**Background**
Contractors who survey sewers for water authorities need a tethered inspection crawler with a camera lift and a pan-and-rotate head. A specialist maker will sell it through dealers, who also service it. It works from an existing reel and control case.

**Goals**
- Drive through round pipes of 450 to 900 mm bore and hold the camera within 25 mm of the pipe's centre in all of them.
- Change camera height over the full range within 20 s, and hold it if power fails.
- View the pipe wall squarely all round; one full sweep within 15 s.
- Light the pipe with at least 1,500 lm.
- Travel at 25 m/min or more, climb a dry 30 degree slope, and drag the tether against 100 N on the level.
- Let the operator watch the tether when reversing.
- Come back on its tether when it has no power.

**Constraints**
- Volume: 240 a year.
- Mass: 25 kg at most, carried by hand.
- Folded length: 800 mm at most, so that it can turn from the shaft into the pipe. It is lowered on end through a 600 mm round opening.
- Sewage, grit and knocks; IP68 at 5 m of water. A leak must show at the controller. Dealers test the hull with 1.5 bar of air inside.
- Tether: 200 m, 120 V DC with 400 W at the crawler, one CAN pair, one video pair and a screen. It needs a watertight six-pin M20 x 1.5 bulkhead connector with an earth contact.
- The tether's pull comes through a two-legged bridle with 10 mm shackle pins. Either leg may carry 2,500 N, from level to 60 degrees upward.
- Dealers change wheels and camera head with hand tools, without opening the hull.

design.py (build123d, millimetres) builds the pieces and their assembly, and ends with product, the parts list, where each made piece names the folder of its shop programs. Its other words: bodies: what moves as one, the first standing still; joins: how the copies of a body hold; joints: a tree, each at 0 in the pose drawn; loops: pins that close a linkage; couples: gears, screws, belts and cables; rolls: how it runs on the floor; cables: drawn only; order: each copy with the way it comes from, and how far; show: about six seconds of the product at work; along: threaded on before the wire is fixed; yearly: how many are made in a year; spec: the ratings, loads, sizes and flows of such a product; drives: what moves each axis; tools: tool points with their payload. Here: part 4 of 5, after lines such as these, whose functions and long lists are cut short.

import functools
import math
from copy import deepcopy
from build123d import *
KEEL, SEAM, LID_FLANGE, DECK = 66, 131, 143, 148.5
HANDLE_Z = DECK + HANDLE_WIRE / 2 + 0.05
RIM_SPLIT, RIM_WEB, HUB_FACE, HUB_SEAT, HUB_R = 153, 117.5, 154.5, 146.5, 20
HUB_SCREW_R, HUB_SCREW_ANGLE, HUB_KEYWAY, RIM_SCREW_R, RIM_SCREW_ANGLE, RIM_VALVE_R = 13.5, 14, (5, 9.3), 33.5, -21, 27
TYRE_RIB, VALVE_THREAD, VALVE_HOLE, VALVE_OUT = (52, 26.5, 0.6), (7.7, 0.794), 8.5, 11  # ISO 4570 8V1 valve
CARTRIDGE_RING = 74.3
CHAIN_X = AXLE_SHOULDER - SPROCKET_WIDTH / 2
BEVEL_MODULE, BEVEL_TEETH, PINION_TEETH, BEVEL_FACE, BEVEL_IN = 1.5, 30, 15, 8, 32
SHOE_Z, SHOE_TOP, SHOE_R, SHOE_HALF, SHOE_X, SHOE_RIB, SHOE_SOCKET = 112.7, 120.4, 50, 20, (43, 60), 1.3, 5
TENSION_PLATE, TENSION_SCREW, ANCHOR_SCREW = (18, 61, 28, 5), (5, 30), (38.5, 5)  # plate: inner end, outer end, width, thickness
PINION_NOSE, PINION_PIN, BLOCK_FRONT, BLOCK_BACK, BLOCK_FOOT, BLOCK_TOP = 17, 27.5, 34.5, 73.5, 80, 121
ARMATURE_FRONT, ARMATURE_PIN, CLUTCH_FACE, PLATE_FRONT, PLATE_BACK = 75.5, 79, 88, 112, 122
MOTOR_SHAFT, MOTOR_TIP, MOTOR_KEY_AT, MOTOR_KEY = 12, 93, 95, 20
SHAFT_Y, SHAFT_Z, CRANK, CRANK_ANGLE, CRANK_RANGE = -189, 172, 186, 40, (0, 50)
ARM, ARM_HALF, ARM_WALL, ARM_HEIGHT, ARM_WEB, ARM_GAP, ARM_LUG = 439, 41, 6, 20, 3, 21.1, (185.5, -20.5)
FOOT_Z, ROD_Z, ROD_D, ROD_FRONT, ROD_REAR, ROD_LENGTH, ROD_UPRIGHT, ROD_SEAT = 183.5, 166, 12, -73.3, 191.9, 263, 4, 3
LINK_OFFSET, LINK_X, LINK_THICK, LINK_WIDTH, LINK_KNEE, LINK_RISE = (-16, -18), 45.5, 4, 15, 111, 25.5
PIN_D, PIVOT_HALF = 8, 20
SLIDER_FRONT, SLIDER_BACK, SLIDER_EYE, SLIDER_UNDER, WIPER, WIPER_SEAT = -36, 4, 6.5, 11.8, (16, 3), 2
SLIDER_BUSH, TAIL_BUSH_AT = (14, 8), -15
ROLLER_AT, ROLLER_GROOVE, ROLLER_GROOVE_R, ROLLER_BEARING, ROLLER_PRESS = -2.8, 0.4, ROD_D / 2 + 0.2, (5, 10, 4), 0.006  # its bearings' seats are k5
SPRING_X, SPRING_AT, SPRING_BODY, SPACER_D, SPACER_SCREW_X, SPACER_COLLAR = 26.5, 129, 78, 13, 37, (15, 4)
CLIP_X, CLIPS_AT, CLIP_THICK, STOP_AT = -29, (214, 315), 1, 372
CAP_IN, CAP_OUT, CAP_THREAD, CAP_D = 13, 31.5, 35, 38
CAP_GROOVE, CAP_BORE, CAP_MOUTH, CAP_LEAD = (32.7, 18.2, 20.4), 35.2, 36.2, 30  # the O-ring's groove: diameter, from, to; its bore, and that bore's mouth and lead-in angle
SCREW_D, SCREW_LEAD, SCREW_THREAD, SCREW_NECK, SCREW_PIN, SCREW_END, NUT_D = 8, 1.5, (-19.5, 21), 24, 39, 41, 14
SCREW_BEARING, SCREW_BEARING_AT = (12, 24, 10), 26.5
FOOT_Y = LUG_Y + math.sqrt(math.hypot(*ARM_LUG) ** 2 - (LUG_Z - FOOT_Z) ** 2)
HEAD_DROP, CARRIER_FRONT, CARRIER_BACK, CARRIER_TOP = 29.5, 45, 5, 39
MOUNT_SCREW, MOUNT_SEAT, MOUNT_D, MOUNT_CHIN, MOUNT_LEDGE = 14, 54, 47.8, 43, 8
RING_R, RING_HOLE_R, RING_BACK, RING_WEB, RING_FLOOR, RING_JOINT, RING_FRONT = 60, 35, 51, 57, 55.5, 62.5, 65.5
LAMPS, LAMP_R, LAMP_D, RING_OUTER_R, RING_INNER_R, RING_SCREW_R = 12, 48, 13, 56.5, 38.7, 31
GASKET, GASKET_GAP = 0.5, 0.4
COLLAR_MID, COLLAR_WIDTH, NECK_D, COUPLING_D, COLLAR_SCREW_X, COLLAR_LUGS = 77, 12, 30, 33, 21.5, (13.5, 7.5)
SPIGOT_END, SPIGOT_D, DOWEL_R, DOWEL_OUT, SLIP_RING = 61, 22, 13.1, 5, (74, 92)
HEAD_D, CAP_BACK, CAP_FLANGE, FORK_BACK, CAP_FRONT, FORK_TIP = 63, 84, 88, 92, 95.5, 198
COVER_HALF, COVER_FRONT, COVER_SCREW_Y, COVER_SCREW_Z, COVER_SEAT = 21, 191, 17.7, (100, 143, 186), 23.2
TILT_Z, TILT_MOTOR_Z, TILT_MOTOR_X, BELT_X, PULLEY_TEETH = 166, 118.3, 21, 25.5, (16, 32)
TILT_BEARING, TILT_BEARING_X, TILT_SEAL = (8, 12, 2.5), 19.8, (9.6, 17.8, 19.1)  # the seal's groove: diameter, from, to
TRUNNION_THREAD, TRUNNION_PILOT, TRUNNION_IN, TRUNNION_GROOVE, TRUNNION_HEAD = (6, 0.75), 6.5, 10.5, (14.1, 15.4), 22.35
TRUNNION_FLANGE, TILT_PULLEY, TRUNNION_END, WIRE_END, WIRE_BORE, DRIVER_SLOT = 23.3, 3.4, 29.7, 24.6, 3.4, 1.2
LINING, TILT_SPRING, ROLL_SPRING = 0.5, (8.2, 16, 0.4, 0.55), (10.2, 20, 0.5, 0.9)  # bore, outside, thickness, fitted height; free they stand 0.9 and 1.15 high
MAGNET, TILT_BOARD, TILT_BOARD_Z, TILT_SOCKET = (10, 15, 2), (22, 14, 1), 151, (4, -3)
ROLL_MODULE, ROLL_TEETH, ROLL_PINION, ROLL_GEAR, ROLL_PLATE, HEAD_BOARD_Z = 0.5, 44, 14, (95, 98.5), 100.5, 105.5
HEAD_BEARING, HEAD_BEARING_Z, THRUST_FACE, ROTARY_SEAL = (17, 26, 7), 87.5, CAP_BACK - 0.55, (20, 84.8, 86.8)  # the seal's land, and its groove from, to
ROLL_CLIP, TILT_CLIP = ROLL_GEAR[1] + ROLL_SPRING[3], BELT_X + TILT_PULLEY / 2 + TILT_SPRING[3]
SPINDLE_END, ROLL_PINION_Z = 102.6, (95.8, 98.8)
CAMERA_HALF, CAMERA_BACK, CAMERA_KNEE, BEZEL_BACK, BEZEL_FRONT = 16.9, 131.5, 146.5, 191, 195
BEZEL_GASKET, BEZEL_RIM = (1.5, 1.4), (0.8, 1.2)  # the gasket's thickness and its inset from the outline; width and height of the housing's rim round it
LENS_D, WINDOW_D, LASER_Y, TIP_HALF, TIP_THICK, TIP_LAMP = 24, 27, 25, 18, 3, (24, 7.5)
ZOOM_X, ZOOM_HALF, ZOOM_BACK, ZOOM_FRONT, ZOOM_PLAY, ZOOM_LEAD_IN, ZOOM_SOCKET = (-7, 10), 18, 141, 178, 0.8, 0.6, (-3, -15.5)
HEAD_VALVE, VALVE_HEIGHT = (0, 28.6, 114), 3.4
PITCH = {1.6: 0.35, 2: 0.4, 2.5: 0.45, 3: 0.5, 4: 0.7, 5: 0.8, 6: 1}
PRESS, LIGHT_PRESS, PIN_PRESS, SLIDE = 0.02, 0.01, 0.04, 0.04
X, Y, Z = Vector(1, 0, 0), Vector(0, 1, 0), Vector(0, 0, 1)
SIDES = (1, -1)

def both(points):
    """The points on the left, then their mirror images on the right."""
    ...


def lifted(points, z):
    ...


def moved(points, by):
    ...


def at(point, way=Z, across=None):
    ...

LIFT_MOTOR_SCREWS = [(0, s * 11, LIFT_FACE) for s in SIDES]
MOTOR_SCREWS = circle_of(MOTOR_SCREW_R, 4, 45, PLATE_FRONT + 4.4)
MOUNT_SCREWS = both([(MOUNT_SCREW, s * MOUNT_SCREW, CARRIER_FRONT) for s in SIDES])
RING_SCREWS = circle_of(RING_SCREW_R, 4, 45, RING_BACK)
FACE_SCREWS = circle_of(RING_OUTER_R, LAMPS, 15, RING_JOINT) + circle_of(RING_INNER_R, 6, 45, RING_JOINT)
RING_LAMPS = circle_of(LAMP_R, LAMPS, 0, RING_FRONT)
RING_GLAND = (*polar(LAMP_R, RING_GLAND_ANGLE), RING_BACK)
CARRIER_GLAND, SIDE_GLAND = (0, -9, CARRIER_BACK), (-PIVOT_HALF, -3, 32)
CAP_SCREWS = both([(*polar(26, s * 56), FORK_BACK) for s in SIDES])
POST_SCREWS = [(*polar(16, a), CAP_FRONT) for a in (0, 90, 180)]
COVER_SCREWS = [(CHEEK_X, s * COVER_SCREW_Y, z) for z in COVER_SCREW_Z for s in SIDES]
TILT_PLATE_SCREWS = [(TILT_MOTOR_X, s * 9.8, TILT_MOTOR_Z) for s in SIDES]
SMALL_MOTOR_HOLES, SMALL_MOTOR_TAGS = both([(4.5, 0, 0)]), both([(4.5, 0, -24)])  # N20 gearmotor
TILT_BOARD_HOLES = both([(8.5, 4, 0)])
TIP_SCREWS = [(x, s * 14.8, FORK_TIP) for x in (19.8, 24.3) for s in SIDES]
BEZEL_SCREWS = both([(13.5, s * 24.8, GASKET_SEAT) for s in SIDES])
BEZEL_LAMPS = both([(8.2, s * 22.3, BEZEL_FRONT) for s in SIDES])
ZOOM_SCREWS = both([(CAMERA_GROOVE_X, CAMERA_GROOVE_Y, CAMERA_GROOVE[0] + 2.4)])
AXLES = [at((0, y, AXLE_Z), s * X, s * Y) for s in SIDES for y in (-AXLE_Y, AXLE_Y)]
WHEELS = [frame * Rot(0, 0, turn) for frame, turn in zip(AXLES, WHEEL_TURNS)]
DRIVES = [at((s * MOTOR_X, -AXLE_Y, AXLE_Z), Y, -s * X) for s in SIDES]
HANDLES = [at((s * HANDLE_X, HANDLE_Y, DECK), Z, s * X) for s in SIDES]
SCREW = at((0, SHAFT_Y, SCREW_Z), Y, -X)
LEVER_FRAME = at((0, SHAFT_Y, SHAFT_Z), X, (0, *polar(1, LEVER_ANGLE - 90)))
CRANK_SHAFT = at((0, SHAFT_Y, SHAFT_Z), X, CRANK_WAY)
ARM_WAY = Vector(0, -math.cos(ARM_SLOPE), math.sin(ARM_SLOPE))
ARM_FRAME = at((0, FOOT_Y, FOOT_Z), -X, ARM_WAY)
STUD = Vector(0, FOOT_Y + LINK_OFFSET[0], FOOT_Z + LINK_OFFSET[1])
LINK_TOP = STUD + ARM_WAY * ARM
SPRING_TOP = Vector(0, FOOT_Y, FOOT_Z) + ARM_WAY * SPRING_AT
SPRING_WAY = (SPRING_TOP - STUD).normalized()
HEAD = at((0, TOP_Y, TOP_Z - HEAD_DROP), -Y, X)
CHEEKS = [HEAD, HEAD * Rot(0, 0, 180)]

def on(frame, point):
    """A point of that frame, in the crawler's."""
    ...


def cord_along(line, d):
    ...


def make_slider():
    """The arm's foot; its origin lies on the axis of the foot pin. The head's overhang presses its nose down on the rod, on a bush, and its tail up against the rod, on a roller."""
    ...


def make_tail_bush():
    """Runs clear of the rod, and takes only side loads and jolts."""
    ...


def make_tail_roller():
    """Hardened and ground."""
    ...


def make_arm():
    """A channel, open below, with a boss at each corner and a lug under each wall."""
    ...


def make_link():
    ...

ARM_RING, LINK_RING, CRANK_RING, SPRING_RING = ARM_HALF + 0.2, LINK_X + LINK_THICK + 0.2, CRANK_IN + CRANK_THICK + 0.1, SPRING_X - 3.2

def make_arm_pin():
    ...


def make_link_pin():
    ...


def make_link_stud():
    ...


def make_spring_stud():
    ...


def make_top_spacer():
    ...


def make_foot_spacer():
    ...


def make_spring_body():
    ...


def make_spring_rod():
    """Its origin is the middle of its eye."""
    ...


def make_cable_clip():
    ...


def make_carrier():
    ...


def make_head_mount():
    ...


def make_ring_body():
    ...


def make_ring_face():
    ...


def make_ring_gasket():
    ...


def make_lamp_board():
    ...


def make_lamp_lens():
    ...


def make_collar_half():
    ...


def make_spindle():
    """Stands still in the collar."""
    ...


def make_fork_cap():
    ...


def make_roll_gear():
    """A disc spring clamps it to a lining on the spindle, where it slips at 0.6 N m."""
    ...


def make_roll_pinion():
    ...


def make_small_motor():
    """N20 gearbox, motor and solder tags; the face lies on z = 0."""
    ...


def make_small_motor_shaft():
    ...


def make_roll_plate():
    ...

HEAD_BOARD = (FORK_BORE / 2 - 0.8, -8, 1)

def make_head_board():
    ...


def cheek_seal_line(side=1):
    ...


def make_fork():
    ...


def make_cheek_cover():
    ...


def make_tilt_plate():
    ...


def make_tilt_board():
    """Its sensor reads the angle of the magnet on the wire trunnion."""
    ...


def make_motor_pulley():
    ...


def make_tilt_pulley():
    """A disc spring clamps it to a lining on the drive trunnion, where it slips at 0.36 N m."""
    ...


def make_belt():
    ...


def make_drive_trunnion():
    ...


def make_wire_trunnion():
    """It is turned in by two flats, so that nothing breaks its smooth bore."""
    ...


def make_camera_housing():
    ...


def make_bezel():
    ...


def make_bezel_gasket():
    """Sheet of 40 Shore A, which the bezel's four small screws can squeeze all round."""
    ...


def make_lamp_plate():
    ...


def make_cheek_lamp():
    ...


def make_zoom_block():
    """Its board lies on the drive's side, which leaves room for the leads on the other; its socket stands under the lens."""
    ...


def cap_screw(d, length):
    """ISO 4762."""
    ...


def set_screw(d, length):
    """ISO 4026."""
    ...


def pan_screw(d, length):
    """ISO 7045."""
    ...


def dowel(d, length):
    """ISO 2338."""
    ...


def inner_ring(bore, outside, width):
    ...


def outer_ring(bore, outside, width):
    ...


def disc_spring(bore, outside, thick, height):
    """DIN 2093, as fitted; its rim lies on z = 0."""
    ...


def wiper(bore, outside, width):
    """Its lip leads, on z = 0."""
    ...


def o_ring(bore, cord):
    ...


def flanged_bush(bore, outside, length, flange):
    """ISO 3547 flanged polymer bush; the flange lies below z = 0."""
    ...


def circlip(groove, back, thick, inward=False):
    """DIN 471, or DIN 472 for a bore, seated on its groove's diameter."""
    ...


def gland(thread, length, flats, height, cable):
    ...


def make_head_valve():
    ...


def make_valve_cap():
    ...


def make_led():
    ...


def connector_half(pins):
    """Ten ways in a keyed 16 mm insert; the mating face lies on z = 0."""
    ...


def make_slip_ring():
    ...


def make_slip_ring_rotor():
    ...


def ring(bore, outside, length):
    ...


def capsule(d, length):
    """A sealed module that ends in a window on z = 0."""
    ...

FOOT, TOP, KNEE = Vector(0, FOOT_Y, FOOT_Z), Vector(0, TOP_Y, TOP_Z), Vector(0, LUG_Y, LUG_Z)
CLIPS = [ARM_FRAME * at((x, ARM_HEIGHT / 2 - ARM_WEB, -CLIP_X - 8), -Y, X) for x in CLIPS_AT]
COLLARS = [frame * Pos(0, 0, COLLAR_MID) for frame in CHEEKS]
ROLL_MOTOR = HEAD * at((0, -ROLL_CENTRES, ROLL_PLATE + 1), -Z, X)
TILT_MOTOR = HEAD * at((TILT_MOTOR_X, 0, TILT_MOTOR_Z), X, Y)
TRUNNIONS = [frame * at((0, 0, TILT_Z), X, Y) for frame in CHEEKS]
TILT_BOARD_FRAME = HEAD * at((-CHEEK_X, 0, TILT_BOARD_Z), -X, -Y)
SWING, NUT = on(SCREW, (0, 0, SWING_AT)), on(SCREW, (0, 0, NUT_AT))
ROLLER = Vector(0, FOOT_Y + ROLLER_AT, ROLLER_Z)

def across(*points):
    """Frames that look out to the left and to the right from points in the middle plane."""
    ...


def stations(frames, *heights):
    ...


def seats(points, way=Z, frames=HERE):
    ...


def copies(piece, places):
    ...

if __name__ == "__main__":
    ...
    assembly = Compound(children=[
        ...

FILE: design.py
        Pos(FOOT) * make_slider(),  # Slider-1
        at((0, FOOT_Y + SLIDER_FRONT + WIPER_SEAT, ROD_Z), Y) * ring(ROD_D + 0.05, *SLIDER_BUSH),  # Slider bush-1
        at((0, FOOT_Y + TAIL_BUSH_AT, ROD_Z), Y) * make_tail_bush(),  # Tail bush-1
        at(ROLLER, X) * make_tail_roller(),  # Tail roller-1
        *copies(inner_ring(*ROLLER_BEARING), stations(across(ROLLER), PIVOT_HALF)),  # Tail bearing inner
        *copies(outer_ring(*ROLLER_BEARING), stations(across(ROLLER), PIVOT_HALF)),  # Tail bearing outer
        *copies(wiper(ROD_D, *WIPER), [at((0, FOOT_Y + y, ROD_Z), s * Y) for s, y in zip(SIDES, (SLIDER_FRONT + WIPER_SEAT - WIPER[1], SLIDER_BACK))]),  # Rod wiper
        ARM_FRAME * make_arm(),  # Arm-1
        *copies(flanged_bush(8, 10, 15, 15), stations(across(FOOT, TOP), ARM_GAP)),  # Arm bush
        *copies(ring(6, 8, ARM_WALL), stations(across(KNEE), ARM_HALF - ARM_WALL)),  # Knee bush
        *copies(make_arm_pin(), seats([FOOT, TOP], X)),  # Arm pin
        *copies(circlip(7.6, 1.5, 0.8), stations(across(FOOT, TOP), ARM_RING + 0.05)),  # Arm circlip
        *copies(cap_screw(3, 5), seats([(STOP_AT, -ARM_HEIGHT / 2, s * (ARM_HALF - ARM_WALL / 2)) for s in SIDES], -Y, [ARM_FRAME])),  # Arm buffer screw
        *copies(make_cable_clip(), CLIPS),  # Cable clip
        *copies(pan_screw(3, 4), stations(CLIPS, CLIP_THICK)),  # Clip screw
        *copies(make_link(), [at(STUD + s * (LINK_X + LINK_THICK / 2) * X, -X, ARM_WAY) for s in SIDES]),  # Link
        *copies(flanged_bush(8, 10, LINK_THICK, 13), stations(across(STUD, LINK_TOP), LINK_X)),  # Link bush
        *copies(make_link_stud(), across(STUD)),  # Link stud
        at(LINK_TOP, X) * make_link_pin(),  # Link pin-1
        *copies(make_foot_spacer(), [at(STUD, s * X, Z) for s in SIDES]),  # Foot spacer
        *copies(set_screw(3, 3), seats(both([(SPACER_SCREW_X, STUD.Y, STUD.Z + (PIN_D - SLIDE) / 2 + 3)]))),  # Spacer set screw
        *copies(make_top_spacer(), across(LINK_TOP)),  # Top spacer
        *copies(circlip(7.6, 1.5, 0.8), stations(across(STUD, LINK_TOP), LINK_RING + 0.05)),  # Link circlip
        *copies(make_spring_body(), [at(STUD + s * SPRING_X * X, SPRING_WAY, X) for s in SIDES]),  # Gas spring tube
        *copies(make_spring_rod(), [at(SPRING_TOP + s * SPRING_X * X, SPRING_WAY, X) for s in SIDES]),  # Gas spring rod
        *copies(make_spring_stud(), across(SPRING_TOP)),  # Spring stud
        *copies(circlip(5.7, 1.3, 0.7), stations(across(SPRING_TOP), SPRING_RING - 0.75)),  # Spring circlip

        HEAD * make_carrier(),  # Carrier-1
        *copies(gland(8, 4, 11, 13, 3.5), [HEAD * at(SIDE_GLAND, -X, Y), HEAD * at(RING_GLAND, -Z, X)]),  # Ring gland
        HEAD * make_head_mount(),  # Head mount-1
        HEAD * Pos(0, 0, CARRIER_FRONT - 2.8) * o_ring(17, 1.5),  # Mount O-ring-1
        *copies(cap_screw(3, 16), seats(lifted(MOUNT_SCREWS, MOUNT_SEAT), Z, [HEAD])),  # Mount screw
        HEAD * at((0, 0, SPIGOT_END - 0.1), -Z, X) * connector_half(pins=False),  # Head socket-1
        HEAD * Pos(0, DOWEL_R, COLLAR_MID - DOWEL_OUT) * dowel(2, 2 * DOWEL_OUT),  # Head dowel-1
        HEAD * make_ring_body(),  # Ring body-1
        *copies(cap_screw(3, 12), seats(lifted(RING_SCREWS, RING_WEB), Z, [HEAD])),  # Ring screw
        HEAD * Pos(0, 0, RING_FLOOR) * make_lamp_board(),  # Lamp board-1
        HEAD * Pos(0, 0, RING_JOINT + (GASKET_GAP - GASKET) / 2) * make_ring_gasket(),  # Ring gasket-1
        HEAD * make_ring_face(),  # Ring face-1
        *copies(make_lamp_lens(), seats(RING_LAMPS, Z, [HEAD])),  # Lamp lens
        *copies(cap_screw(1.6, 5), seats(lifted(FACE_SCREWS, RING_FRONT - 1.4), Z, [HEAD])),  # Ring face screw
        *copies(make_collar_half(), COLLARS),  # Collar half
        *copies(cap_screw(4, 25), seats([(COLLAR_SCREW_X, COLLAR_LUGS[0], 0)], Y, COLLARS)),  # Collar screw

        HEAD * make_spindle(),  # Spindle-1

        HEAD * Pos(0, 0, 70) * o_ring(19, 1.5),  # Spindle O-ring-1
        HEAD * Pos(0, 0, SPIGOT_END) * connector_half(pins=True),  # Head plug-1
        HEAD * make_slip_ring(),  # Slip ring-1
        HEAD * make_slip_ring_rotor(),  # Slip ring rotor-1
        HEAD * Pos(0, 0, THRUST_FACE) * ring(ROTARY_SEAL[0] + 0.5, NECK_D, 0.5),  # Thrust washer-1
        HEAD * Pos(0, 0, sum(ROTARY_SEAL[1:]) / 2) * o_ring(ROTARY_SEAL[0], 1.5),  # Rotary seal-1
        HEAD * Pos(0, 0, HEAD_BEARING_Z) * inner_ring(*HEAD_BEARING),  # Head bearing inner-1
        HEAD * Pos(0, 0, HEAD_BEARING_Z) * outer_ring(*HEAD_BEARING),  # Head bearing outer-1
        HEAD * Pos(0, 0, ROLL_GEAR[0] - LINING) * ring(ROLL_SPRING[0], 19.5, LINING),  # Roll lining-1
        HEAD * make_roll_gear(),  # Roll gear-1
        HEAD * Pos(0, 0, ROLL_GEAR[1]) * disc_spring(*ROLL_SPRING),  # Roll disc spring-1
        HEAD * Pos(0, 0, ROLL_CLIP) * circlip(9.6, 1.8, 1),  # Roll circlip-1
        *copies(ring(*MAGNET), [HEAD * Pos(0, 0, SPINDLE_END - MAGNET[2]), TRUNNIONS[1] * Pos(0, 0, WIRE_END - MAGNET[2])]),  # Angle magnet
        HEAD * make_fork_cap(),  # Fork cap-1
        HEAD * Pos(0, 0, FORK_BACK + 1.5) * o_ring(38, 1.5),  # Fork O-ring-1
        *copies(cap_screw(2.5, 8), seats(lifted(CAP_SCREWS, CAP_FLANGE), -Z, [HEAD])),  # Fork cap screw
        *copies(ring(2.2, 4, ROLL_PLATE - CAP_FRONT), seats(POST_SCREWS, Z, [HEAD])),  # Plate spacer
        HEAD * Pos(0, 0, ROLL_PLATE) * make_roll_plate(),  # Roll plate-1
        *copies(ring(2.2, 4, HEAD_BOARD_Z - ROLL_PLATE - 1), seats(lifted(POST_SCREWS, ROLL_PLATE + 1), Z, [HEAD])),  # Head board spacer
        HEAD * Pos(0, 0, HEAD_BOARD_Z) * make_head_board(),  # Head board-1
        *copies(cap_screw(2, 16), seats(lifted(POST_SCREWS, HEAD_BOARD_Z + HEAD_BOARD[2]), Z, [HEAD])),  # Post screw
        *copies(make_small_motor(), [ROLL_MOTOR, TILT_MOTOR]),  # Head motor
        *copies(make_small_motor_shaft(), [ROLL_MOTOR, TILT_MOTOR]),  # Head motor shaft
        *copies(pan_screw(1.6, 3), seats(lifted(SMALL_MOTOR_HOLES, 1), Z, [ROLL_MOTOR, TILT_MOTOR])),  # Head motor screw
        ROLL_MOTOR * Pos(0, 0, ROLL_PLATE + 1 - ROLL_PINION_Z[1]) * make_roll_pinion(),  # Roll pinion-1
        HEAD * make_fork(),  # Fork-1
        HEAD * at(HEAD_VALVE, Y, X) * make_head_valve(),  # Head valve-1
        HEAD * at(HEAD_VALVE, Y, X) * Pos(0, 0, VALVE_HEIGHT) * make_valve_cap(),  # Valve cap-1
        TILT_MOTOR * make_tilt_plate(),  # Tilt plate-1
        *copies(pan_screw(2, 4), seats(moved(TILT_PLATE_SCREWS, X), X, [HEAD])),  # Tilt plate screw
        TILT_MOTOR * Pos(0, 0, BELT_X - TILT_MOTOR_X) * make_motor_pulley(),  # Motor pulley-1
        TRUNNIONS[0] * Pos(0, 0, TRUNNION_FLANGE) * ring(TILT_SPRING[0], 18, LINING),  # Tilt lining-1
        TRUNNIONS[0] * Pos(0, 0, BELT_X) * make_tilt_pulley(),  # Tilt pulley-1
        TRUNNIONS[0] * Pos(0, 0, BELT_X + TILT_PULLEY / 2) * disc_spring(*TILT_SPRING),  # Tilt disc spring-1
        TRUNNIONS[0] * Pos(0, 0, TILT_CLIP) * circlip(7.6, 1.5, 0.8),  # Tilt circlip-1
        TILT_BOARD_FRAME * make_tilt_board(),  # Tilt board-1
        *copies(pan_screw(1.6, 3), seats(lifted(TILT_BOARD_HOLES, TILT_BOARD[2]), Z, [TILT_BOARD_FRAME])),  # Tilt board screw
        HEAD * at((BELT_X, 0, TILT_MOTOR_Z), X, Z) * make_belt(),  # Tilt belt-1
        *copies(make_cheek_cover(), CHEEKS),  # Cheek cover
        *copies(cord_along(cheek_seal_line(), 1), [frame * Pos(-0.25, 0, 0) for frame in CHEEKS]),  # Cheek seal
        *copies(pan_screw(2, 5), seats([(COVER_SEAT, y, z) for _, y, z in COVER_SCREWS], X, CHEEKS)),  # Cover screw
        *copies(make_cheek_lamp(), CHEEKS),  # Cheek lamp
        *copies(make_lamp_plate(), CHEEKS),  # Lamp plate
        *copies(cap_screw(1.6, 4), seats(lifted(TIP_SCREWS, FORK_TIP + TIP_THICK - 1.7), Z, CHEEKS)),  # Lamp plate screw
        *copies(inner_ring(*TILT_BEARING), stations(TRUNNIONS, TILT_BEARING_X)),  # Tilt bearing inner
        *copies(outer_ring(*TILT_BEARING), stations(TRUNNIONS, TILT_BEARING_X)),  # Tilt bearing outer
        *copies(o_ring(8, 1), stations(TRUNNIONS, sum(TILT_SEAL[1:]) / 2)),  # Trunnion O-ring
        *copies(o_ring(5, 1), stations(TRUNNIONS, sum(TRUNNION_GROOVE) / 2)),  # Pilot O-ring
        TRUNNIONS[0] * make_drive_trunnion(),  # Drive trunnion-1
        TRUNNIONS[1] * make_wire_trunnion(),  # Wire trunnion-1
        HEAD * make_camera_housing(),  # Camera housing-1
        HEAD * make_zoom_block(),  # Zoom block-1
        *copies(cap_screw(2, 16), seats(ZOOM_SCREWS, Y, [HEAD])),  # Zoom screw
        HEAD * Pos(0, 0, BEZEL_BACK - (BEZEL_RIM[1] + BEZEL_GASKET[0]) / 2) * make_bezel_gasket(),  # Bezel gasket-1
        HEAD * make_bezel(),  # Bezel-1
        HEAD * Pos(0, 0, BEZEL_BACK) * ring(0, WINDOW_D, 1.5),  # Window-1
        *copies(make_led(), seats(moved(BEZEL_LAMPS, -8.6 * Z), Z, [HEAD])),  # Bezel lamp
        *copies(capsule(4, 10), seats([(0, s * LASER_Y, BEZEL_FRONT - 1.5) for s in SIDES], Z, [HEAD])),  # Laser
        *copies(cap_screw(1.6, 6), seats(lifted(BEZEL_SCREWS, BEZEL_FRONT - 1.8), Z, [HEAD])),  # Bezel screw
    ])


# The product

AL, BRASS, BRONZE, STEEL_303, STEEL_304, SHEET_AL = "aluminium 6061-T6", "brass C360", "phosphor bronze", "stainless steel 303", "stainless steel 304", "aluminium 5052-H32"
SHAFT_STEEL = "stainless steel 420"  # 1.4028 bar, sold quenched and tempered to a yield of 650 MPa
BLACK, BRIGHT, POLISHED, RUBBER = "black anodised aluminium", "aluminium", "stainless steel", "black rubber"

MADE = {
    (AL, BLACK): ["Hull", "Lid", "Rear housing", "Rim barrel", "Lift housing", "Lug", "Crank", "Slider", "Arm", "Carrier", "Head mount", "Ring body", "Ring face", "Fork cap", "Fork", "Cheek cover",
                  "Camera housing", "Side block"],
    (STEEL_303, "blackened steel"): ["Cartridge", "Extender"],
    (AL, BRIGHT): ["Spoked rim", "Pinion block", "Tray post", "Screw cradle", "Rod block", "Bezel", "Lamp plate"],
    (SHEET_AL, BRIGHT): ["Tray", "Name plate"],
    (SHEET_AL, BLACK): ["Side cover"],
    (SHAFT_STEEL, POLISHED): ["Front axle", "Rear axle", "Pinion shaft", "Cross shaft", "Lift lever", "Lift screw", "Lift motor plate", "Crank pin", "Arm pin", "Link stud", "Link pin", "Spring stud", "Tail roller",
                              "Tension screw"],
    (STEEL_303, POLISHED): ["Bearing cap", "Foot spacer", "Top spacer", "Collar half", "Spindle", "Drive trunnion", "Wire trunnion"],
    (STEEL_304, POLISHED): ["Link", "Tow yoke", "Tow eye", "Roll plate", "Tilt plate", "Tension plate"],
    (BRONZE, "bronze"): ["Lift nut", "Swing block", "Chain shoe"],
    (BRASS, "brass"): ["Roll gear", "Motor plate"],
    ("acetal (POM)", "white plastic"): ["Chain slipper", "Tail bush"],
    ("rubber NBR", RUBBER): ["Ring gasket", "Bezel gasket"],
    ("FR4", "green plastic"): ["Main board", "Lamp board", "Head board", "Tilt board"],
}
# Screws in tapped holes take medium threadlocker, and the bearings' pressed outer rings retaining compound.
FASTENERS = {
    "ISO4762 M1.6x4": ["Lamp plate screw"], "ISO4762 M1.6x5": ["Ring face screw"], "ISO4762 M1.6x6": ["Bezel screw"], "ISO4762 M2x16": ["Post screw"], "ISO4762 M2.5x8": ["Fork cap screw"],
    "ISO4762 M2.5x10": ["Lift motor screw"], "ISO4762 M3x10": ["Resistor screw"], "ISO4762 M4x8": ["Tray front screw"], "ISO7045 M2x8": ["Side cover screw"],
    "ISO4762 M3x5": ["Arm buffer screw"], "ISO4762 M3x6": ["Earth screw"], "ISO4762 M3x8": ["Slipper screw", "Clutch screw", "Amplifier screw", "Board screw", "Fuse holder screw"],
    "ISO4762 M3x12": ["Ring screw"], "ISO4762 M3x16": ["Crank screw", "Mount screw"], "ISO4762 M3x18": ["Converter screw", "Cradle screw", "Swing block screw"], "ISO4762 M3x40": ["Rim screw"],
    "ISO4762 M4x12": ["Rear housing screw", "Cartridge screw", "Hub screw", "Motor screw", "Anchor screw"], "ISO4762 M4x16": ["Lid screw", "Deck screw"], "ISO4762 M4x20": ["Waist screw"], "ISO4762 M4x25": ["Collar screw"],
    "ISO4762 M4x45": ["Block screw"], "ISO4762 M4x55": ["Tray screw"], "ISO4762 M5x20": ["Tow screw"], "ISO4762 M5x30": ["Side block screw"], "ISO4762 M6x16": ["Extender screw"],
    "ISO7045 M1.6x3": ["Head motor screw", "Tilt board screw"], "ISO7045 M2x4": ["Rear face screw", "Name plate screw", "Tilt plate screw"], "ISO7045 M2x5": ["Cover screw"], "ISO7045 M3x4": ["Clip screw"], "ISO7045 M3x6": ["Handle screw"],
    "ISO7045 M2x10": ["Limit screw"], "ISO10642 M4x12": ["Rod block screw", "Rotor screw"], "ISO4026 M3x3": ["Spacer set screw"], "ISO4035 M5": ["Tension nut"], "washer ISO 7092 M4": ["Deck washer"],
    "CLINCH M3": ["Tray nut"], "ISO2338 2x10": ["Head dowel"], "ISO2338 5x12": ["Swing pin"], "ISO2338 5x30": ["Drive pin"],
}
CIRCLIPS = {"DIN 471 6": ["Crank circlip", "Spring circlip"], "DIN 471 8": ["Arm circlip", "Link circlip", "Tilt circlip"], "DIN 471 10": ["Roll circlip"], "DIN 471 12": ["Axle circlip", "Screw circlip"],
            "DIN 472 32": ["Cartridge circlip"]}
SEALS = {
    "ORING 3.5x1": "Rear housing O-ring", "ORING 5x1": "Pilot O-ring", "ORING 8x1": "Trunnion O-ring", "ORING 17x1.5": "Mount O-ring", "ORING 20x1.5": "Rotary seal", "ORING 19x1.5": "Spindle O-ring", "ORING 32x1.5": "Cap O-ring",
    "ORING 36.5x2": "Cartridge O-ring", "ORING 38x1.5": "Fork O-ring", "O-ring 335 x 2.5": "Lid seal", "O-ring 110 x 1.5": "Lift housing seal", "O-ring 62 x 1": "Cheek seal",
    "pressure-type radial lip seal 15 x 24 x 5, 5 bar": "Axle seal", "pressure-type radial lip seal 12 x 19 x 4, 5 bar": "Cross shaft seal",
    "V-ring seal VA 14": "Dirt seal", "wiper ring 12 x 19 x 3": "Cross shaft wiper",
}
BEARINGS = {"BEARING 6901": "Cross bearing", "ball bearing 6201-NR with snap ring, 12 x 32 x 10": "Pinion bearing", "ball bearing MR128, 8 x 12 x 2.5": "Tilt bearing",
            "double-row angular ball bearing 3002, 15 x 32 x 13": "Axle bearing", "double-row angular ball bearing 3901, 12 x 24 x 10": "Screw bearing",
            "double-row angular ball bearing 3803, 17 x 26 x 7": "Head bearing", "sealed stainless ball bearing MR105-2RS, 5 x 10 x 4": "Tail bearing"}
BUSHES = {"flanged polymer bush 8 x 10 x 8": "Lug bush", "flanged polymer bush 8 x 10 x 15": "Arm bush", "flanged polymer bush 8 x 10 x 4": "Link bush", "polymer bush 6 x 8 x 6": "Knee bush"}
DRIVE_MOTOR = "geared DC motor 24 V 150 W, 74:1, with Hall encoder"
LIFT_MOTOR = "geared DC motor 24 V 10 W, 71:1, with Hall encoder and cross-drilled shaft"
HEAD_MOTOR = "geared DC motor N20 6 V 1 W, 380:1, shaft cut to 5.8"
TYRE = "knobby pneumatic tyre 200 x 65 with inner tube and bent valve"
CLUTCH = "electromagnetic tooth clutch 24 V 8 W 12 N m, open when unpowered"
HEAD_FILL_VALVE = "gas fill valve M8 x 1 with seal and cap"
GAS_SPRING, HANDLE, SLIP_RINGS = "stainless gas spring 4/12, stroke 30, 20 N", "stainless folding handle 50 mm", "capsule slip ring 12.5 mm, 12 ways, 2 A"


def thread(male, d, pitch, mouth, way, length):
    return {"male": male, "d": d, "pitch": pitch, "from": Vector(mouth), "to": Vector(mouth) + way * length}


def bought(name, material, finish, grams=None, threads=None):
    return {"bought": name, "material": material, "finish": finish} | ({"grams": grams} if grams else {}) | ({"threads": threads} if threads else {})


def stud(d, pitch, length):
    return [thread(True, d, pitch, (0, 0, 0), -Z, length)]


PIECES = {name: {"folder": name.lower().replace(" ", "_"), "material": material, "finish": finish} for (material, finish), group in MADE.items() for name in group}
PIECES |= {name: bought(size, STEEL_304, POLISHED) for size, group in FASTENERS.items() for name in group}
PIECES |= {name: bought(f"retaining ring {size}", "stainless spring steel 301", POLISHED) | {"flexible": True} for size, group in CIRCLIPS.items() for name in group}
PIECES |= {name: bought(size, "rubber NBR", RUBBER) for size, name in SEALS.items()}
PIECES |= {f"{name} {part}": bought(size, "bearing steel 100Cr6", "steel") for size, name in BEARINGS.items() for part in ("inner", "outer")}
PIECES |= {name: bought(size, "acetal (POM)", "dark grey plastic") for size, name in BUSHES.items()}
PIECES |= {
    "Hull valve": bought("gas fill valve M6 with seal and cap", BRASS, "black paint", threads=stud(6, 1, 5)),
    "Head valve": bought(HEAD_FILL_VALVE, BRASS, "black paint", threads=stud(8, 1, 6)),
    "Valve cap": bought(HEAD_FILL_VALVE, STEEL_304, POLISHED),
    "Handle plate": bought(HANDLE, STEEL_304, POLISHED),
    "Handle bail": bought(HANDLE, STEEL_304, POLISHED),
    "Tail connector": bought("watertight bulkhead connector M20 x 1.5, 6 pins and an earth contact, 250 V 5 A, IP68", STEEL_304, POLISHED, 70, stud(20, 1.5, 10)),
    "Rear camera": bought("sealed 1/3 inch monochrome camera 12 V 1 W, IP68", STEEL_304, "black paint", 20),
    "Rear lamp": bought("sealed LED lamp 12 V 1 W, IP68", "PC", "white plastic", 3),
    "Rear potting": bought("non-sag polyurethane potting resin", "resin", "black plastic"),
    "Seal support": bought("shim ring DIN 988 22 x 32 x 1", "spring steel", "steel"),
    "Sprocket": bought("sprocket ISO 606 06B, 13 teeth, hexagon bore 12", "steel C45", "blackened steel"),
    "Chain": bought("roller chain ISO 606 06B, 82 links, with a rivet link", "steel C45", "blackened steel", 320),
    "Bevel wheel": bought("hardened bevel gear, module 1.5, 30 teeth, hexagon bore 12", "case-hardening steel 16MnCr5", "steel"),
    "Bevel pinion": bought("hardened bevel gear, module 1.5, 15 teeth", "case-hardening steel 16MnCr5", "steel"),
    "Cross pin": bought("hardened dowel pin ISO 8734 3 x 16", "bearing steel 100Cr6", "steel"),
    "Tyre": bought(TYRE, "rubber NR", RUBBER, 470),
    "Tyre valve": bought(TYRE, BRASS, "dark grey paint", threads=[thread(True, *VALVE_THREAD, (RIM_VALVE_R, 0, RIM_WEB - VALVE_OUT), Z, VALVE_OUT + 4)]),
    "Valve nut": bought("rim nut for tyre valve 8V1", BRASS, "chrome", threads=[thread(False, *VALVE_THREAD, (0, 0, 0), Z, 3)]),
    "Dust cap": bought("dust cap for tyre valve 8V1", "PA6", "black plastic", threads=[thread(False, *VALVE_THREAD, (0, 0, -6), Z, 6)]),
    "Drive dowel": bought("pull dowel DIN 7979 5 x 12", "bearing steel 100Cr6", "steel"),
    "Drive motor": bought(DRIVE_MOTOR, "steel C45", "steel", 925, [thread(False, 4, 0.7, p, Z, 10) for p in lifted(MOTOR_SCREWS, PLATE_BACK)]),
    "Drive motor shaft": bought(DRIVE_MOTOR, "steel C45", "steel", 35, [thread(False, 4, 0.7, (0, 0, MOTOR_TIP), Z, 10)]),
    "Clutch field": bought(CLUTCH, "steel C45", "zinc steel", 150),
    "Clutch rotor": bought(CLUTCH, "steel C45", "steel", 105),
    "Clutch armature": bought(CLUTCH, "steel C45", "steel", 65),
    "Rotor shim": bought("pack of shim rings DIN 988 12 x 18 x 3", "spring steel", "steel"),
    "Motor key": bought("parallel key DIN 6885 A 4 x 4 x 20", "steel C45", "steel"),
    "Rotor washer": bought("countersunk shaft end washer 4.5 x 16 x 3", "steel C45", "blackened steel"),
    "Converter": bought("isolated half-brick DC-DC converter 120 V to 24 V 400 W", AL, "black plastic", 110),
    "Amplifier": bought("servo amplifier module 24 V 10 A with CAN and encoder input", AL, "black plastic", 40),
    "Desiccant": bought("silica gel pack 10 g, self-adhesive", "felt", "white plastic", 10),
    "Fuse holder": bought("covered chassis fuse holder 5 x 20 with fuse T 5 A, 250 V DC", "PBT-GF30 V0", "black plastic", 5),
    "Brake resistor": bought("power resistor TO-247, 8.2 ohms 100 W, with insulated back", "PBT-GF30 V0", "black plastic", 4),
    "Gap pad": bought("self-adhesive thermal gap pad 16 x 55 x 5, 5 W/mK", "silicone", "blue plastic", 14),
    "Earth terminal": bought("serrated ring terminal M3", "copper", "zinc steel"),
    "Board spacer": bought("spacer 3.2 x 6 x 3", BRASS, "brass"),
    "Plate spacer": bought("spacer 2.2 x 4 x 5", BRASS, "brass"),
    "Head board spacer": bought("spacer 2.2 x 4 x 4", BRASS, "brass"),
    "Lead gland": bought("cable gland M10 x 1, IP68", BRASS, "chrome", threads=stud(10, 1, 6)),
    "Ring gland": bought("cable gland M8 x 1, IP68", BRASS, "chrome", threads=stud(8, 1, 4)),
    "Lift motor": bought(LIFT_MOTOR, "steel C45", "steel", 190, [thread(False, 2.5, 0.45, p, Z, 6) for p in LIFT_MOTOR_SCREWS]),
    "Lift motor shaft": bought(LIFT_MOTOR, "steel C45", "steel", 5),
    "Coupling pin": bought("slotted spring pin ISO 8752 2 x 10", "spring steel", "blackened steel"),  # drawn closed, as it sits in its hole
    "Shoe pin": bought("slotted spring pin ISO 8752 2 x 12", "spring steel", "blackened steel"),
    "Lever key": bought("parallel key DIN 6885 A 4 x 4 x 25", "steel C45", "steel"),
    "Limit switch": bought("flange-mount Hall sensor 3.3 V, operates at 18 mT, open collector, with lead", "PBT-GF30", "black plastic"),
    "Limit magnet": bought("MAGNET 4x2", "sintered steel", "chrome"),
    "Guide rod": bought("ground stainless linear shaft 12 h6 x 263", "stainless steel 420", "chrome"),
    "Slider bush": bought("filled PTFE bush 12 x 14 x 8", "PTFE", "dark grey plastic"),
    "Rod wiper": bought("metal-cased wiper ring 12 x 16 x 3", "rubber NBR", POLISHED),
    "Cable clip": bought("P-clip for 6 mm cable", "PA6", "black plastic"),
    "Gas spring tube": bought(GAS_SPRING, STEEL_304, "black paint", 35),
    "Gas spring rod": bought(GAS_SPRING, STEEL_304, POLISHED, 12),
    "Head socket": bought("keyed socket insert 16 mm, 10 ways, 2 A", "PBT-GF30", "black plastic"),
    "Head plug": bought("keyed plug insert 16 mm, 10 ways, 2 A", "PBT-GF30", "black plastic"),
    "Lamp lens": bought("frosted LED lens 13 mm, 60 degrees", "PC", "white plastic"),
    "Thrust washer": bought("PTFE washer 20.5 x 30 x 0.5", "PTFE", "white plastic"),
    "Slip ring": bought(SLIP_RINGS, "PC", "black plastic", 5),
    "Slip ring rotor": bought(SLIP_RINGS, "PC", "black plastic", 1),
    "Head motor": bought(HEAD_MOTOR, "steel C45", "steel", 11, [thread(False, 1.6, 0.35, p, -Z, 2.6) for p in SMALL_MOTOR_HOLES]),
    "Head motor shaft": bought(HEAD_MOTOR, "steel C45", "steel"),
    "Roll pinion": bought("spur pinion, module 0.5, 14 teeth, 3 mm D bore", "steel C45", "steel"),
    "Roll lining": bought("friction washer 10.2 x 19.5 x 0.5", "phenolic laminate", "brown plastic"),
    "Tilt lining": bought("friction washer 8.2 x 18 x 0.5", "phenolic laminate", "brown plastic"),
    "Roll disc spring": bought("disc spring DIN 2093 C 20, 1.15 high when free, 190 N as fitted", "spring steel", "blackened steel"),
    "Tilt disc spring": bought("disc spring DIN 2093 C 16, 0.9 high when free, 150 N as fitted", "spring steel", "blackened steel"),
    "Angle magnet": bought("diametrically magnetised ring magnet 15 x 10 x 2", "sintered steel", "chrome"),
    "Motor pulley": bought("GT2 pulley, 16 teeth, 3 mm D bore", AL, BRIGHT),
    "Tilt pulley": bought("GT2 pulley, 32 teeth, 8 mm plain bore", AL, BRIGHT),
    "Tilt belt": bought("GT2 toothed belt 144 x 3", "rubber CR", RUBBER),
    "Cheek lamp": bought("potted twin LED module 12 V 1 W", "PC", "white plastic"),
    "Zoom block": bought("zoom block camera, 10 x optical, 12 V 3 W", "PC", "black plastic", 60, [thread(False, 2, 0.4, (x, ZOOM_HALF, z), -Y, 6) for x, _, z in ZOOM_SCREWS]),
    "Zoom screw": bought("self-sealing socket screw M2 x 16 with an O-ring in its head", STEEL_304, POLISHED, threads=stud(2, 0.4, 16)),
    "Window": bought("toughened glass window 27 x 1.5 with demisting film 12 V 0.5 W", "glass", "clear"),
    "Bezel lamp": bought("LED 5", "PC", "clear"),
    "Laser": bought("laser dot module 4 x 10, 3 V 1 mW", BRASS, "chrome"),
}
PIECES["Cover screw"]["finish"] = "blackened steel"
PIECES["Tail bearing inner"]["material"] = PIECES["Tail bearing outer"]["material"] = SHAFT_STEEL
PIECES["Bearing cap"]["threads"] = [thread(True, CAP_THREAD, 1.5, (0, 0, CAP_IN), Z, CAP_GROOVE[1] - CAP_IN)]
PIECES["Lift housing"]["threads"] = [thread(False, CAP_THREAD, 1.5, (s * CAP_GROOVE[1], SHAFT_Y, SHAFT_Z), -s * X, CAP_GROOVE[1] - CAP_IN + 1) for s in SIDES]
PIECES["Lift screw"]["threads"] = [thread(True, SCREW_D, SCREW_LEAD, (0, 0, SCREW_THREAD[0]), Z, SCREW_THREAD[1] - SCREW_THREAD[0])]
PIECES["Lift nut"]["threads"] = [thread(False, SCREW_D, SCREW_LEAD, (NUT_D / 2, 0, 0), -X, NUT_D)]
PIECES["Tension screw"]["threads"] = [thread(True, TENSION_SCREW[0], PITCH[5], (0, 0, TENSION_SCREW[1]), -Z, TENSION_SCREW[1] - SHOE_SOCKET - 0.3)]
PIECES["Tension plate"]["threads"] = [thread(False, TENSION_SCREW[0], PITCH[5], (CHAIN_X, 0, 0), Z, TENSION_PLATE[3])]
PIECES["Camera housing"]["threads"] = [thread(False, *TRUNNION_THREAD, (s * TRUNNION_GROOVE[0], 0, TILT_Z), -s * X, TRUNNION_GROOVE[0] - TRUNNION_IN) for s in SIDES]
for name in ("Drive trunnion", "Wire trunnion"):
    PIECES[name]["threads"] = [thread(True, *TRUNNION_THREAD, (0, 0, TRUNNION_IN), Z, TRUNNION_GROOVE[0] - TRUNNION_IN)]


def lot(k, **counts):
    """Names of the copies that belong to the k-th axle, side or end: lot(1, Hub_screw=3) are Hub screw-4 to 6."""
    return [f"{piece.replace('_O_', ' O-').replace('_', ' ')}-{k * count + n + 1}" for piece, count in counts.items() for n in range(count)]


def every(**counts):
    return lot(0, **counts)


def ones(*pieces, k=0):
    return [f"{piece}-{k + 1}" for piece in pieces]


def put(what, way, travel):
    return {"put": what, "from": Vector(way), "travel": travel}


def group(name, *steps):
    return {"group": name, "steps": list(steps)}


def first(*what):
    return {"put": list(what)}


def bearing(name, k=0):
    return ones(f"{name} inner", f"{name} outer", k=k)


def way_of(frame, way=Z):
    return on(frame, way) - frame.position


def pair(piece, other, kind, count=1, each=1):
    """Joins between the copies of two pieces, each copies of the first to one of the other."""
    return [[f"{piece}-{k + 1}", f"{other}-{k // each + 1}", kind] for k in range(count)]


def hinge(name, fixed, moves, point, axis=X, **more):
    return {"name": name, "type": "hinge", "on": fixed, "moves": moves, "at": Vector(point), "axis": axis} | more


HANDS, ENDS = ("left", "right"), ("front", "rear")
WHEEL_NAMES = [f"{hand} {end} wheel" for hand in HANDS for end in ENDS]
WHEEL_JOINTS = ["left drive", "left rear wheel", "right drive", "right rear wheel"]
AXLE_OF = [f"{end.title()} axle-{side + 1}" for side in (0, 1) for end in ENDS]
AHEAD = -Y

BODIES = {"hull": ["Hull-1"]}
for k, name in enumerate(WHEEL_NAMES):
    BODIES[name] = [AXLE_OF[k], *lot(k // 2, Bevel_wheel=1 - k % 2),
                    *lot(k, Axle_bearing_inner=2, Dirt_seal=1, Sprocket=1, Axle_circlip=1, Drive_pin=1, Extender=1, Extender_screw=1, Spoked_rim=1, Rim_barrel=1, Rim_screw=4, Hub_screw=3,
                         Tyre=1, Tyre_valve=1, Valve_nut=1, Dust_cap=1)]
for k, hand in enumerate(HANDS):
    # The clutch is drawn closed, its rotor and armature as one body; without current they part and the wheels run free
    BODIES[f"{hand} pinion"] = lot(k, Pinion_shaft=1, Bevel_pinion=1, Cross_pin=2, Pinion_bearing_inner=2, Clutch_armature=1, Clutch_rotor=1, Rotor_shim=1, Motor_key=1, Rotor_washer=1, Rotor_screw=1, Drive_motor_shaft=1)
    BODIES[f"{hand} handle"] = lot(k, Handle_bail=1)
    BODIES[f"{hand} link"] = [*lot(k, Link=1), *lot(k, Link_bush=1), *lot(k + 2, Link_bush=1)]
    BODIES[f"{hand} spring tube"] = lot(k, Gas_spring_tube=1)
    BODIES[f"{hand} spring rod"] = lot(k, Gas_spring_rod=1)
BODIES |= {
    "lift drive": every(Lift_motor_plate=1, Screw_cradle=1, Cradle_screw=4, Screw_bearing_outer=1, Lift_motor=1, Lift_motor_screw=2, Swing_pin=2),
    "lift screw": every(Lift_screw=1, Screw_bearing_inner=1, Screw_circlip=1, Coupling_pin=1, Lift_motor_shaft=1),
    "lift nut": ["Lift nut-1", "Limit magnet-1"],
    "crank": every(Cross_shaft=1, Lift_lever=1, Lever_key=1, Cross_bearing_inner=2, Crank=2, Crank_screw=2, Crank_pin=2, Crank_circlip=2),
    "arm": every(Arm=1, Arm_bush=4, Knee_bush=2, Arm_buffer_screw=2, Cable_clip=2, Clip_screw=2, Spring_stud=2, Spring_circlip=2),
    "slider": every(Slider=1, Slider_bush=1, Tail_bush=1, Tail_bearing_outer=2, Rod_wiper=2, Arm_pin=1, Arm_circlip=2, Link_stud=2, Foot_spacer=2, Spacer_set_screw=2, Link_circlip=2),
    "tail roller": every(Tail_roller=1, Tail_bearing_inner=2),
    "carrier": [*lot(1, Arm_pin=1, Arm_circlip=2, Link_circlip=2, Lead_gland=1),
                *every(Carrier=1, Link_pin=1, Top_spacer=2, Ring_gland=2, Head_mount=1, Mount_O_ring=1, Mount_screw=4, Head_socket=1, Head_dowel=1, Ring_body=1, Ring_screw=4, Lamp_board=1, Ring_gasket=1,
                       Ring_face=1, Lamp_lens=LAMPS, Ring_face_screw=len(FACE_SCREWS), Collar_half=2, Collar_screw=2, Spindle=1, Thrust_washer=1, Spindle_O_ring=1, Head_plug=1, Slip_ring=1,
                       Head_bearing_inner=1, Roll_lining=1, Roll_gear=1, Roll_disc_spring=1, Roll_circlip=1, Angle_magnet=1)],
    "fork": every(Fork=1, Fork_cap=1, Fork_O_ring=1, Fork_cap_screw=4, Rotary_seal=1, Head_bearing_outer=1, Slip_ring_rotor=1, Plate_spacer=3, Roll_plate=1, Head_board_spacer=3, Head_board=1, Post_screw=3,
                  Head_motor=2, Head_motor_screw=4, Head_valve=1, Valve_cap=1, Tilt_plate=1, Tilt_plate_screw=2, Tilt_belt=1, Cheek_cover=2, Cheek_seal=2, Cover_screw=12, Cheek_lamp=2, Lamp_plate=2,
                  Lamp_plate_screw=8, Tilt_bearing_outer=2, Trunnion_O_ring=2, Tilt_board=1, Tilt_board_screw=2),
    "roll pinion": ["Head motor shaft-1", "Roll pinion-1"],
    "motor pulley": ["Head motor shaft-2", "Motor pulley-1"],
    "camera": [*lot(1, Angle_magnet=1),
               *every(Camera_housing=1, Drive_trunnion=1, Wire_trunnion=1, Pilot_O_ring=2, Tilt_bearing_inner=2, Tilt_lining=1, Tilt_pulley=1, Tilt_disc_spring=1, Tilt_circlip=1,
                      Zoom_block=1, Zoom_screw=2, Bezel_gasket=1, Bezel=1, Window=1, Bezel_lamp=4, Laser=2, Bezel_screw=4)],
}

JOINS = [
    *[[f"Axle bearing inner-{k + 1}", AXLE_OF[k // 2], "press"] for k in range(8)],
    *[[f"{piece}-{k + 1}", AXLE_OF[k], "press"] for piece in ("Drive pin", "Dirt seal") for k in range(4)],
    *pair("Axle seal", "Cartridge", "press", 8, 2),
    *pair("Pinion bearing inner", "Pinion shaft", "press", 4, 2), *pair("Pinion bearing outer", "Pinion block", "press", 4, 4), *pair("Cross pin", "Pinion shaft", "press", 4, 2),
    *pair("Tow eye", "Tow yoke", "weld", 2, 2), *pair("Drive dowel", "Hull", "press", 4, 4), *pair("Tray nut", "Tray", "press", 12, 12), *pair("Shoe pin", "Chain shoe", "press", 2),
    *pair("Rear camera", "Rear housing", "glue"), *pair("Rear lamp", "Rear housing", "glue", 2, 2), *pair("Rear potting", "Rear housing", "glue"), *pair("Desiccant", "Hull", "glue"), *pair("Gap pad", "Hull", "glue", 2, 2),
    *pair("Cross bearing inner", "Cross shaft", "press", 2, 2), *pair("Cross shaft seal", "Bearing cap", "press", 4, 2), *pair("Cross shaft wiper", "Bearing cap", "press", 2),
    *pair("Screw bearing inner", "Lift screw", "press"), *pair("Screw bearing outer", "Screw cradle", "press"), *pair("Coupling pin", "Lift motor shaft", "press"), *pair("Limit magnet", "Lift nut", "glue"),
    *pair("Swing pin", "Lift motor plate", "press", 2, 2), *pair("Rod wiper", "Slider", "press", 2, 2), *pair("Tail bearing inner", "Tail roller", "press", 2, 2), *pair("Tail bearing outer", "Slider", "press", 2, 2),
    *pair("Crank", "Cross shaft", "clamp", 2, 2), *pair("Lug bush", "Lug", "press", 2), *pair("Slider bush", "Slider", "press"), *pair("Tail bush", "Slider", "press"),
    *pair("Arm bush", "Arm", "press", 4, 4), *pair("Knee bush", "Arm", "press", 2, 2), *pair("Spring stud", "Arm", "press", 2, 2),
    *[[f"Link bush-{k + 1}", f"Link-{k % 2 + 1}", "press"] for k in range(4)],
    *pair("Link stud", "Slider", "press", 2, 2),
    *pair("Head socket", "Head mount", "glue"), *pair("Head dowel", "Head mount", "press"), *pair("Lamp board", "Ring body", "glue"), *pair("Lamp lens", "Ring face", "glue", LAMPS, LAMPS),
    *pair("Collar half", "Head mount", "clamp", 2, 2), *pair("Collar half", "Spindle", "clamp", 2, 2),
    *pair("Head plug", "Spindle", "glue"), *pair("Slip ring", "Spindle", "glue"), *pair("Slip ring rotor", "Head board", "glue"),
    *pair("Head bearing inner", "Spindle", "press"), *pair("Head bearing outer", "Fork cap", "press"), *pair("Tilt bearing outer", "Fork", "press", 2, 2),
    ["Roll pinion-1", "Head motor shaft-1", "glue"], ["Motor pulley-1", "Head motor shaft-2", "glue"],
    ["Angle magnet-1", "Spindle-1", "glue"], ["Angle magnet-2", "Wire trunnion-1", "glue"],
    *pair("Cheek lamp", "Fork", "glue", 2, 2), *pair("Window", "Bezel", "glue"), *pair("Bezel lamp", "Bezel", "glue", 4, 4), *pair("Laser", "Bezel", "glue", 2, 2),
]

JOINTS = [
    *[hinge(WHEEL_JOINTS[k], "hull", WHEEL_NAMES[k], on(AXLES[k], (0, 0, CARTRIDGE_RING))) for k in range(4)],
    *[hinge(f"{hand} pinion", "hull", f"{hand} pinion", on(frame, (0, 0, BLOCK_BACK)), Y) for hand, frame in zip(HANDS, DRIVES)],
    # A limit switch ends the range each way, and the encoder counts the height from the lower one; one degree below it the arm's buffer screws meet the cranks.
    hinge("lift", "hull", "crank", CRANK_SHAFT.position, range=[limit - CRANK_ANGLE for limit in CRANK_RANGE]),
    hinge("lift drive", "hull", "lift drive", SWING),
    hinge("lift screw", "lift drive", "lift screw", on(SCREW, (0, 0, SCREW_BEARING_AT + SCREW_BEARING[2] / 2)), Y),
    {"name": "lift nut", "type": "slide", "on": "lift drive", "moves": "lift nut", "at": NUT, "axis": Y},
    hinge("knee", "crank", "arm", KNEE),
    {"name": "foot", "type": "slide", "on": "hull", "moves": "slider", "at": [0, FOOT_Y, ROD_Z], "axis": Y},
    hinge("tail roller", "slider", "tail roller", ROLLER),
    hinge("top", "arm", "carrier", TOP),
    *[hinge(f"{hand} link", "slider", f"{hand} link", STUD + s * LINK_X * X) for hand, s in zip(HANDS, SIDES)],
    *[hinge(f"{hand} spring eye", "slider", f"{hand} spring tube", STUD + s * SPRING_X * X) for hand, s in zip(HANDS, SIDES)],
    *[{"name": f"{hand} spring", "type": "slide", "on": f"{hand} spring tube", "moves": f"{hand} spring rod", "at": STUD + s * SPRING_X * X + SPRING_WAY * SPRING_BODY, "axis": SPRING_WAY} for hand, s in zip(HANDS, SIDES)],
    # Each axis of the head has a slip clutch, and behind it a magnet whose angle a sensor reads, so it knows its place after a knock or a loss of supply.
    hinge("rotation", "carrier", "fork", on(HEAD, (0, 0, HEAD_BEARING_Z + HEAD_BEARING[2] / 2)), AHEAD),
    hinge("roll pinion", "fork", "roll pinion", ROLL_MOTOR.position, AHEAD),
    hinge("tilt", "fork", "camera", TRUNNIONS[0].position, range=[-90, 90]),
    hinge("motor pulley", "fork", "motor pulley", TILT_MOTOR.position),
    *[hinge(f"{hand} handle", "hull", f"{hand} handle", on(frame, (0, 0, HANDLE_Z - DECK)), -s * Y, range=[0, 90], holds_by="hand") for hand, s, frame in zip(HANDS, SIDES, HANDLES)],
]
LOOPS = [
    {"between": ["lift nut", "crank"], "at": NUT, "axis": X},
    {"between": ["arm", "slider"], "at": FOOT, "axis": X},
    *[{"between": [f"{hand} link", "carrier"], "at": LINK_TOP + s * LINK_X * X, "axis": X} for hand, s in zip(HANDS, SIDES)],
    *[{"between": [f"{hand} spring rod", "arm"], "at": SPRING_TOP + s * SPRING_X * X, "axis": X} for hand, s in zip(HANDS, SIDES)],
]
COUPLES = [
    *[{"follows": f"{hand} pinion", "drive": f"{hand} drive", "ratio": -s * BEVEL_TEETH / PINION_TEETH, "between": lot(k, Bevel_pinion=1, Bevel_wheel=1)} for k, (hand, s) in enumerate(zip(HANDS, SIDES))],
    *[{"follows": f"{hand} rear wheel", "drive": f"{hand} drive", "between": lot(k, Sprocket=2)[::-1], "belt": f"Chain-{k + 1}"} for k, hand in enumerate(HANDS)],
    {"follows": "lift screw", "drive": "lift nut", "ratio": -360 / SCREW_LEAD, "between": ["Lift screw-1", "Lift nut-1"]},
    {"follows": "tail roller", "drive": "foot", "between": ["Tail roller-1", "Guide rod-1"], "friction": True},
    {"follows": "roll pinion", "drive": "rotation", "ratio": ROLL_TEETH / ROLL_PINION, "between": ["Roll pinion-1", "Roll gear-1"]},
    {"follows": "motor pulley", "drive": "tilt", "between": ["Motor pulley-1", "Tilt pulley-1"], "belt": "Tilt belt-1"},
]


def axle_steps(k):
    """An axle is built into its cartridge on the bench; its gears go on inside the hull."""
    out, (inner, outer), seals = way_of(AXLES[k]), (bearing("Axle bearing", 2 * k + n) for n in (0, 1)), lot(k, Axle_seal=2)
    return [
        group(f"cartridge {k + 1}", first(*lot(k, Cartridge=1)), put(seals[1:], -out, 48), put(seals[:1], -out, 42), put(lot(k, Seal_support=1), -out, 38), put(lot(k, Cartridge_O_ring=1), -out, 18)),
        group(f"axle {k + 1}", first(AXLE_OF[k]), put(inner, -out, 50), put(outer, out, 55), put([f"@cartridge {k + 1}"], out, 75), put(lot(k, Cartridge_circlip=1), -out, 38),
              put(lot(k, Dirt_seal=1), out, 30), put(lot(k, Drive_pin=1), way_of(WHEELS[k], X), 25)),
        put([f"@axle {k + 1}"], out, 55), put(lot(k, Cartridge_screw=3), out, 15), put(lot(k, Sprocket=1), -out, 29),
        *([] if k % 2 else [put(lot(k // 2, Bevel_wheel=1), -out, 16)]), put(lot(k, Axle_circlip=1), -out, 4),
    ]


def wheel_steps(k):
    out = way_of(AXLES[k])
    return [
        put(lot(k, Extender=1), out, 35), put(lot(k, Extender_screw=1), out, 40),
        group(f"wheel {k + 1}", first(*lot(k, Rim_barrel=1)), put(lot(k, Tyre=1, Tyre_valve=1), out, 50), put(lot(k, Valve_nut=1), -out, 15), put(lot(k, Spoked_rim=1), out, 30),
              put(lot(k, Rim_screw=4), -out, 45), put(lot(k, Dust_cap=1), -out, 10)),
        put([f"@wheel {k + 1}"], out, 55), put(lot(k, Hub_screw=3), out, 20),
    ]


def each_side(steps):
    """The steps of the left side, then those of the right: steps(k, outward)."""
    return [step for k, s in enumerate(SIDES) for step in steps(k, s * X)]


ARM_UP = way_of(ARM_FRAME, Y)
# All that stands on the deck is built up on the lid. Each lead's crimped contacts are threaded through its holes before they are pushed into their plug.
DECK_STEPS = [
    first("Lid-1"),
    group("lift screw", first("Lift screw-1"), put(bearing("Screw bearing"), -Y, 60), put(["Screw circlip-1"], -Y, 50), put(["Screw cradle-1"], -Y, 60)),
    group("lever", first("Lift lever-1"), put(["Lift nut-1"], X, 20), put(["Limit magnet-1"], X, 5)),
    group("lift motor", first(*ones("Lift motor", "Lift motor shaft")), put(["Coupling pin-1"], way_of(SCREW, X), 12)),
    group("lift drive", first("Lift motor plate-1"), *each_side(lambda k, out: [put(lot(k, Swing_pin=1), out, 8)]), put(["@lift motor"], Y, 20),
          put(every(Lift_motor_screw=2), -Y, 15), put(["@lift screw"], -Y, 15), put(every(Cradle_screw=4), -Y, 20), put(["@lever"], -Y, 45), *each_side(lambda k, out: [put(lot(k, Swing_block=1), out, 10)])),
    group("cross shaft", first("Cross shaft-1"), put(["Lever key-1"], way_of(LEVER_FRAME, X), 5)),
    *each_side(lambda k, out: [group(f"cap {k + 1}", first(*lot(k, Bearing_cap=1)), put(lot(2 * k, Cross_shaft_seal=1), -out, 14), put(lot(2 * k + 1, Cross_shaft_seal=1), out, 10),
                                     put(lot(k, Cross_shaft_wiper=1), out, 6), put(lot(k, Cap_O_ring=1), -out, 10))]),
    # The cross shaft's bearings are pressed on by their inner rings, with the shaft's other end backed up, before the caps are screwed over them.
    group("lift gear", first("Lift housing-1"), put(["@lift drive"], -Z, 40), put(every(Swing_block_screw=4), -Z, 20), put(["@cross shaft"], X, 90),
          *each_side(lambda k, out: [put(bearing("Cross bearing", k), out, 45)]), *each_side(lambda k, out: [put([f"@cap {k + 1}"], out, 45)]), put(every(Limit_switch=2), -Z, 20), put(every(Limit_screw=2), -Z, 20),
          put(["Lead gland-1"], Y, 12), put(["Name plate-1"], Z, 5), put(every(Name_plate_screw=4), Z, 8)),
    put(["Lift housing seal-1"], Z, 5), put(["@lift gear"], Z, 22), put(every(Deck_washer=4), Z, 40), put(every(Deck_screw=4), Z, 45),
    *each_side(lambda k, out: [put(lot(k, Crank=1), out, 25), put(lot(k, Crank_screw=1), way_of(CRANK_SHAFT, Y), 20),
                               group(f"lug {k + 1}", first(*lot(k, Lug=1)), put(lot(k, Lug_bush=1), -out, 10)), put([f"@lug {k + 1}"], out, 12)]),
    put(lot(1, Deck_washer=4), Z, 35), put(lot(1, Deck_screw=4), Z, 45),
    group("tail roller", first("Tail roller-1"), put(bearing("Tail bearing"), X, 6)),
    group("foot", first("Slider-1"), put(["Tail bush-1"], Y, 22), put(["Slider bush-1"], -Y, 12), put(["@tail roller"], X, 52), put(bearing("Tail bearing", 1), -X, 6),
          put(["Rod wiper-1"], -Y, 5), put(["Rod wiper-2"], Y, 5), put(["Guide rod-1"], Y, 190), put(["Rod block-1"], -Y, 12), put(["Rod block-2"], Y, 12)),
    put(["@foot"], Z, 10), put(every(Rod_block_screw=4), Z, 15),
    # The rear lamps' wires are laid in groove and notch, and spliced to the rear lead in the open chamber, before the camera closes it.
    group("rear camera", first("Rear housing-1"), put(every(Rear_lamp=2), Y, 10), put(["Rear camera-1"], Y, 25), {"put": ["Rear potting-1"], "in_place": "poured"}, put(every(Rear_face_screw=2), -Y, 6)),
    put(["Rear housing O-ring-1"], Z, 5), put(["@rear camera"], Z, 10), put(every(Rear_housing_screw=2), Z, 45),
    group("arm", first("Arm-1"), *each_side(lambda k, out: [put([*lot(k, Arm_bush=1), *lot(k + 2, Arm_bush=1)], -out, 16), put(lot(k, Knee_bush=1), out, 8), put(lot(k, Spring_stud=1), -out, 8)]),
          put(every(Cable_clip=2, Arm_buffer_screw=2), -ARM_UP, 20), put(every(Clip_screw=2), -ARM_UP, 20),
          *each_side(lambda k, out: [put(lot(k, Gas_spring_tube=1, Gas_spring_rod=1), -out, 10), put(lot(k, Spring_circlip=1), -out, 5)])),
    put(["@arm"], Z, 60), put(["Arm pin-1"], X, 90),
    *each_side(lambda k, out: [put(lot(k, Link_stud=1), out, 28), put(lot(k, Crank_pin=1), -out, 16), put(lot(k, Crank_circlip=1), out, 5)]),

    group("lamp ring", first("Ring body-1"), put(["Ring gland-2"], -AHEAD, 6), put(["Lamp board-1"], AHEAD, 10), put(["Ring gasket-1"], AHEAD, 5),
          group("ring face", first("Ring face-1"), put(every(Lamp_lens=LAMPS), AHEAD, 8)), put(["@ring face"], AHEAD, 8), put(every(Ring_face_screw=len(FACE_SCREWS)), AHEAD, 8)),
    group("carrier", first("Carrier-1"), put(["Lead gland-2"], -AHEAD, 10), put(["Ring gland-1"], -X, 6),
          group("mount", first("Head mount-1"), put(["Mount O-ring-1"], -AHEAD, 6), put(["Head socket-1", "Head dowel-1"], AHEAD, 25)),
          put(["@mount"], AHEAD, 10), put(every(Mount_screw=4), AHEAD, 40), put(["@lamp ring"], AHEAD, 45), put(every(Ring_screw=4), AHEAD, 25), put(["Link pin-1"], X, 80)),
    put(["@carrier"], AHEAD, 40), put(["Arm pin-2"], X, 90),
    *each_side(lambda k, out: [
        put([*lot(k, Arm_circlip=1), *lot(k + 2, Arm_circlip=1)], out, 5), put(lot(k, Foot_spacer=1, Top_spacer=1), out, 35), put(lot(k, Spacer_set_screw=1), Z, 4),
        group(f"link {k + 1}", first(*lot(k, Link=1)), put([*lot(k, Link_bush=1), *lot(k + 2, Link_bush=1)], -out, 6)), put([f"@link {k + 1}"], out, 10),
        put([*lot(k, Link_circlip=1), *lot(k + 2, Link_circlip=1)], out, 5)]),
]
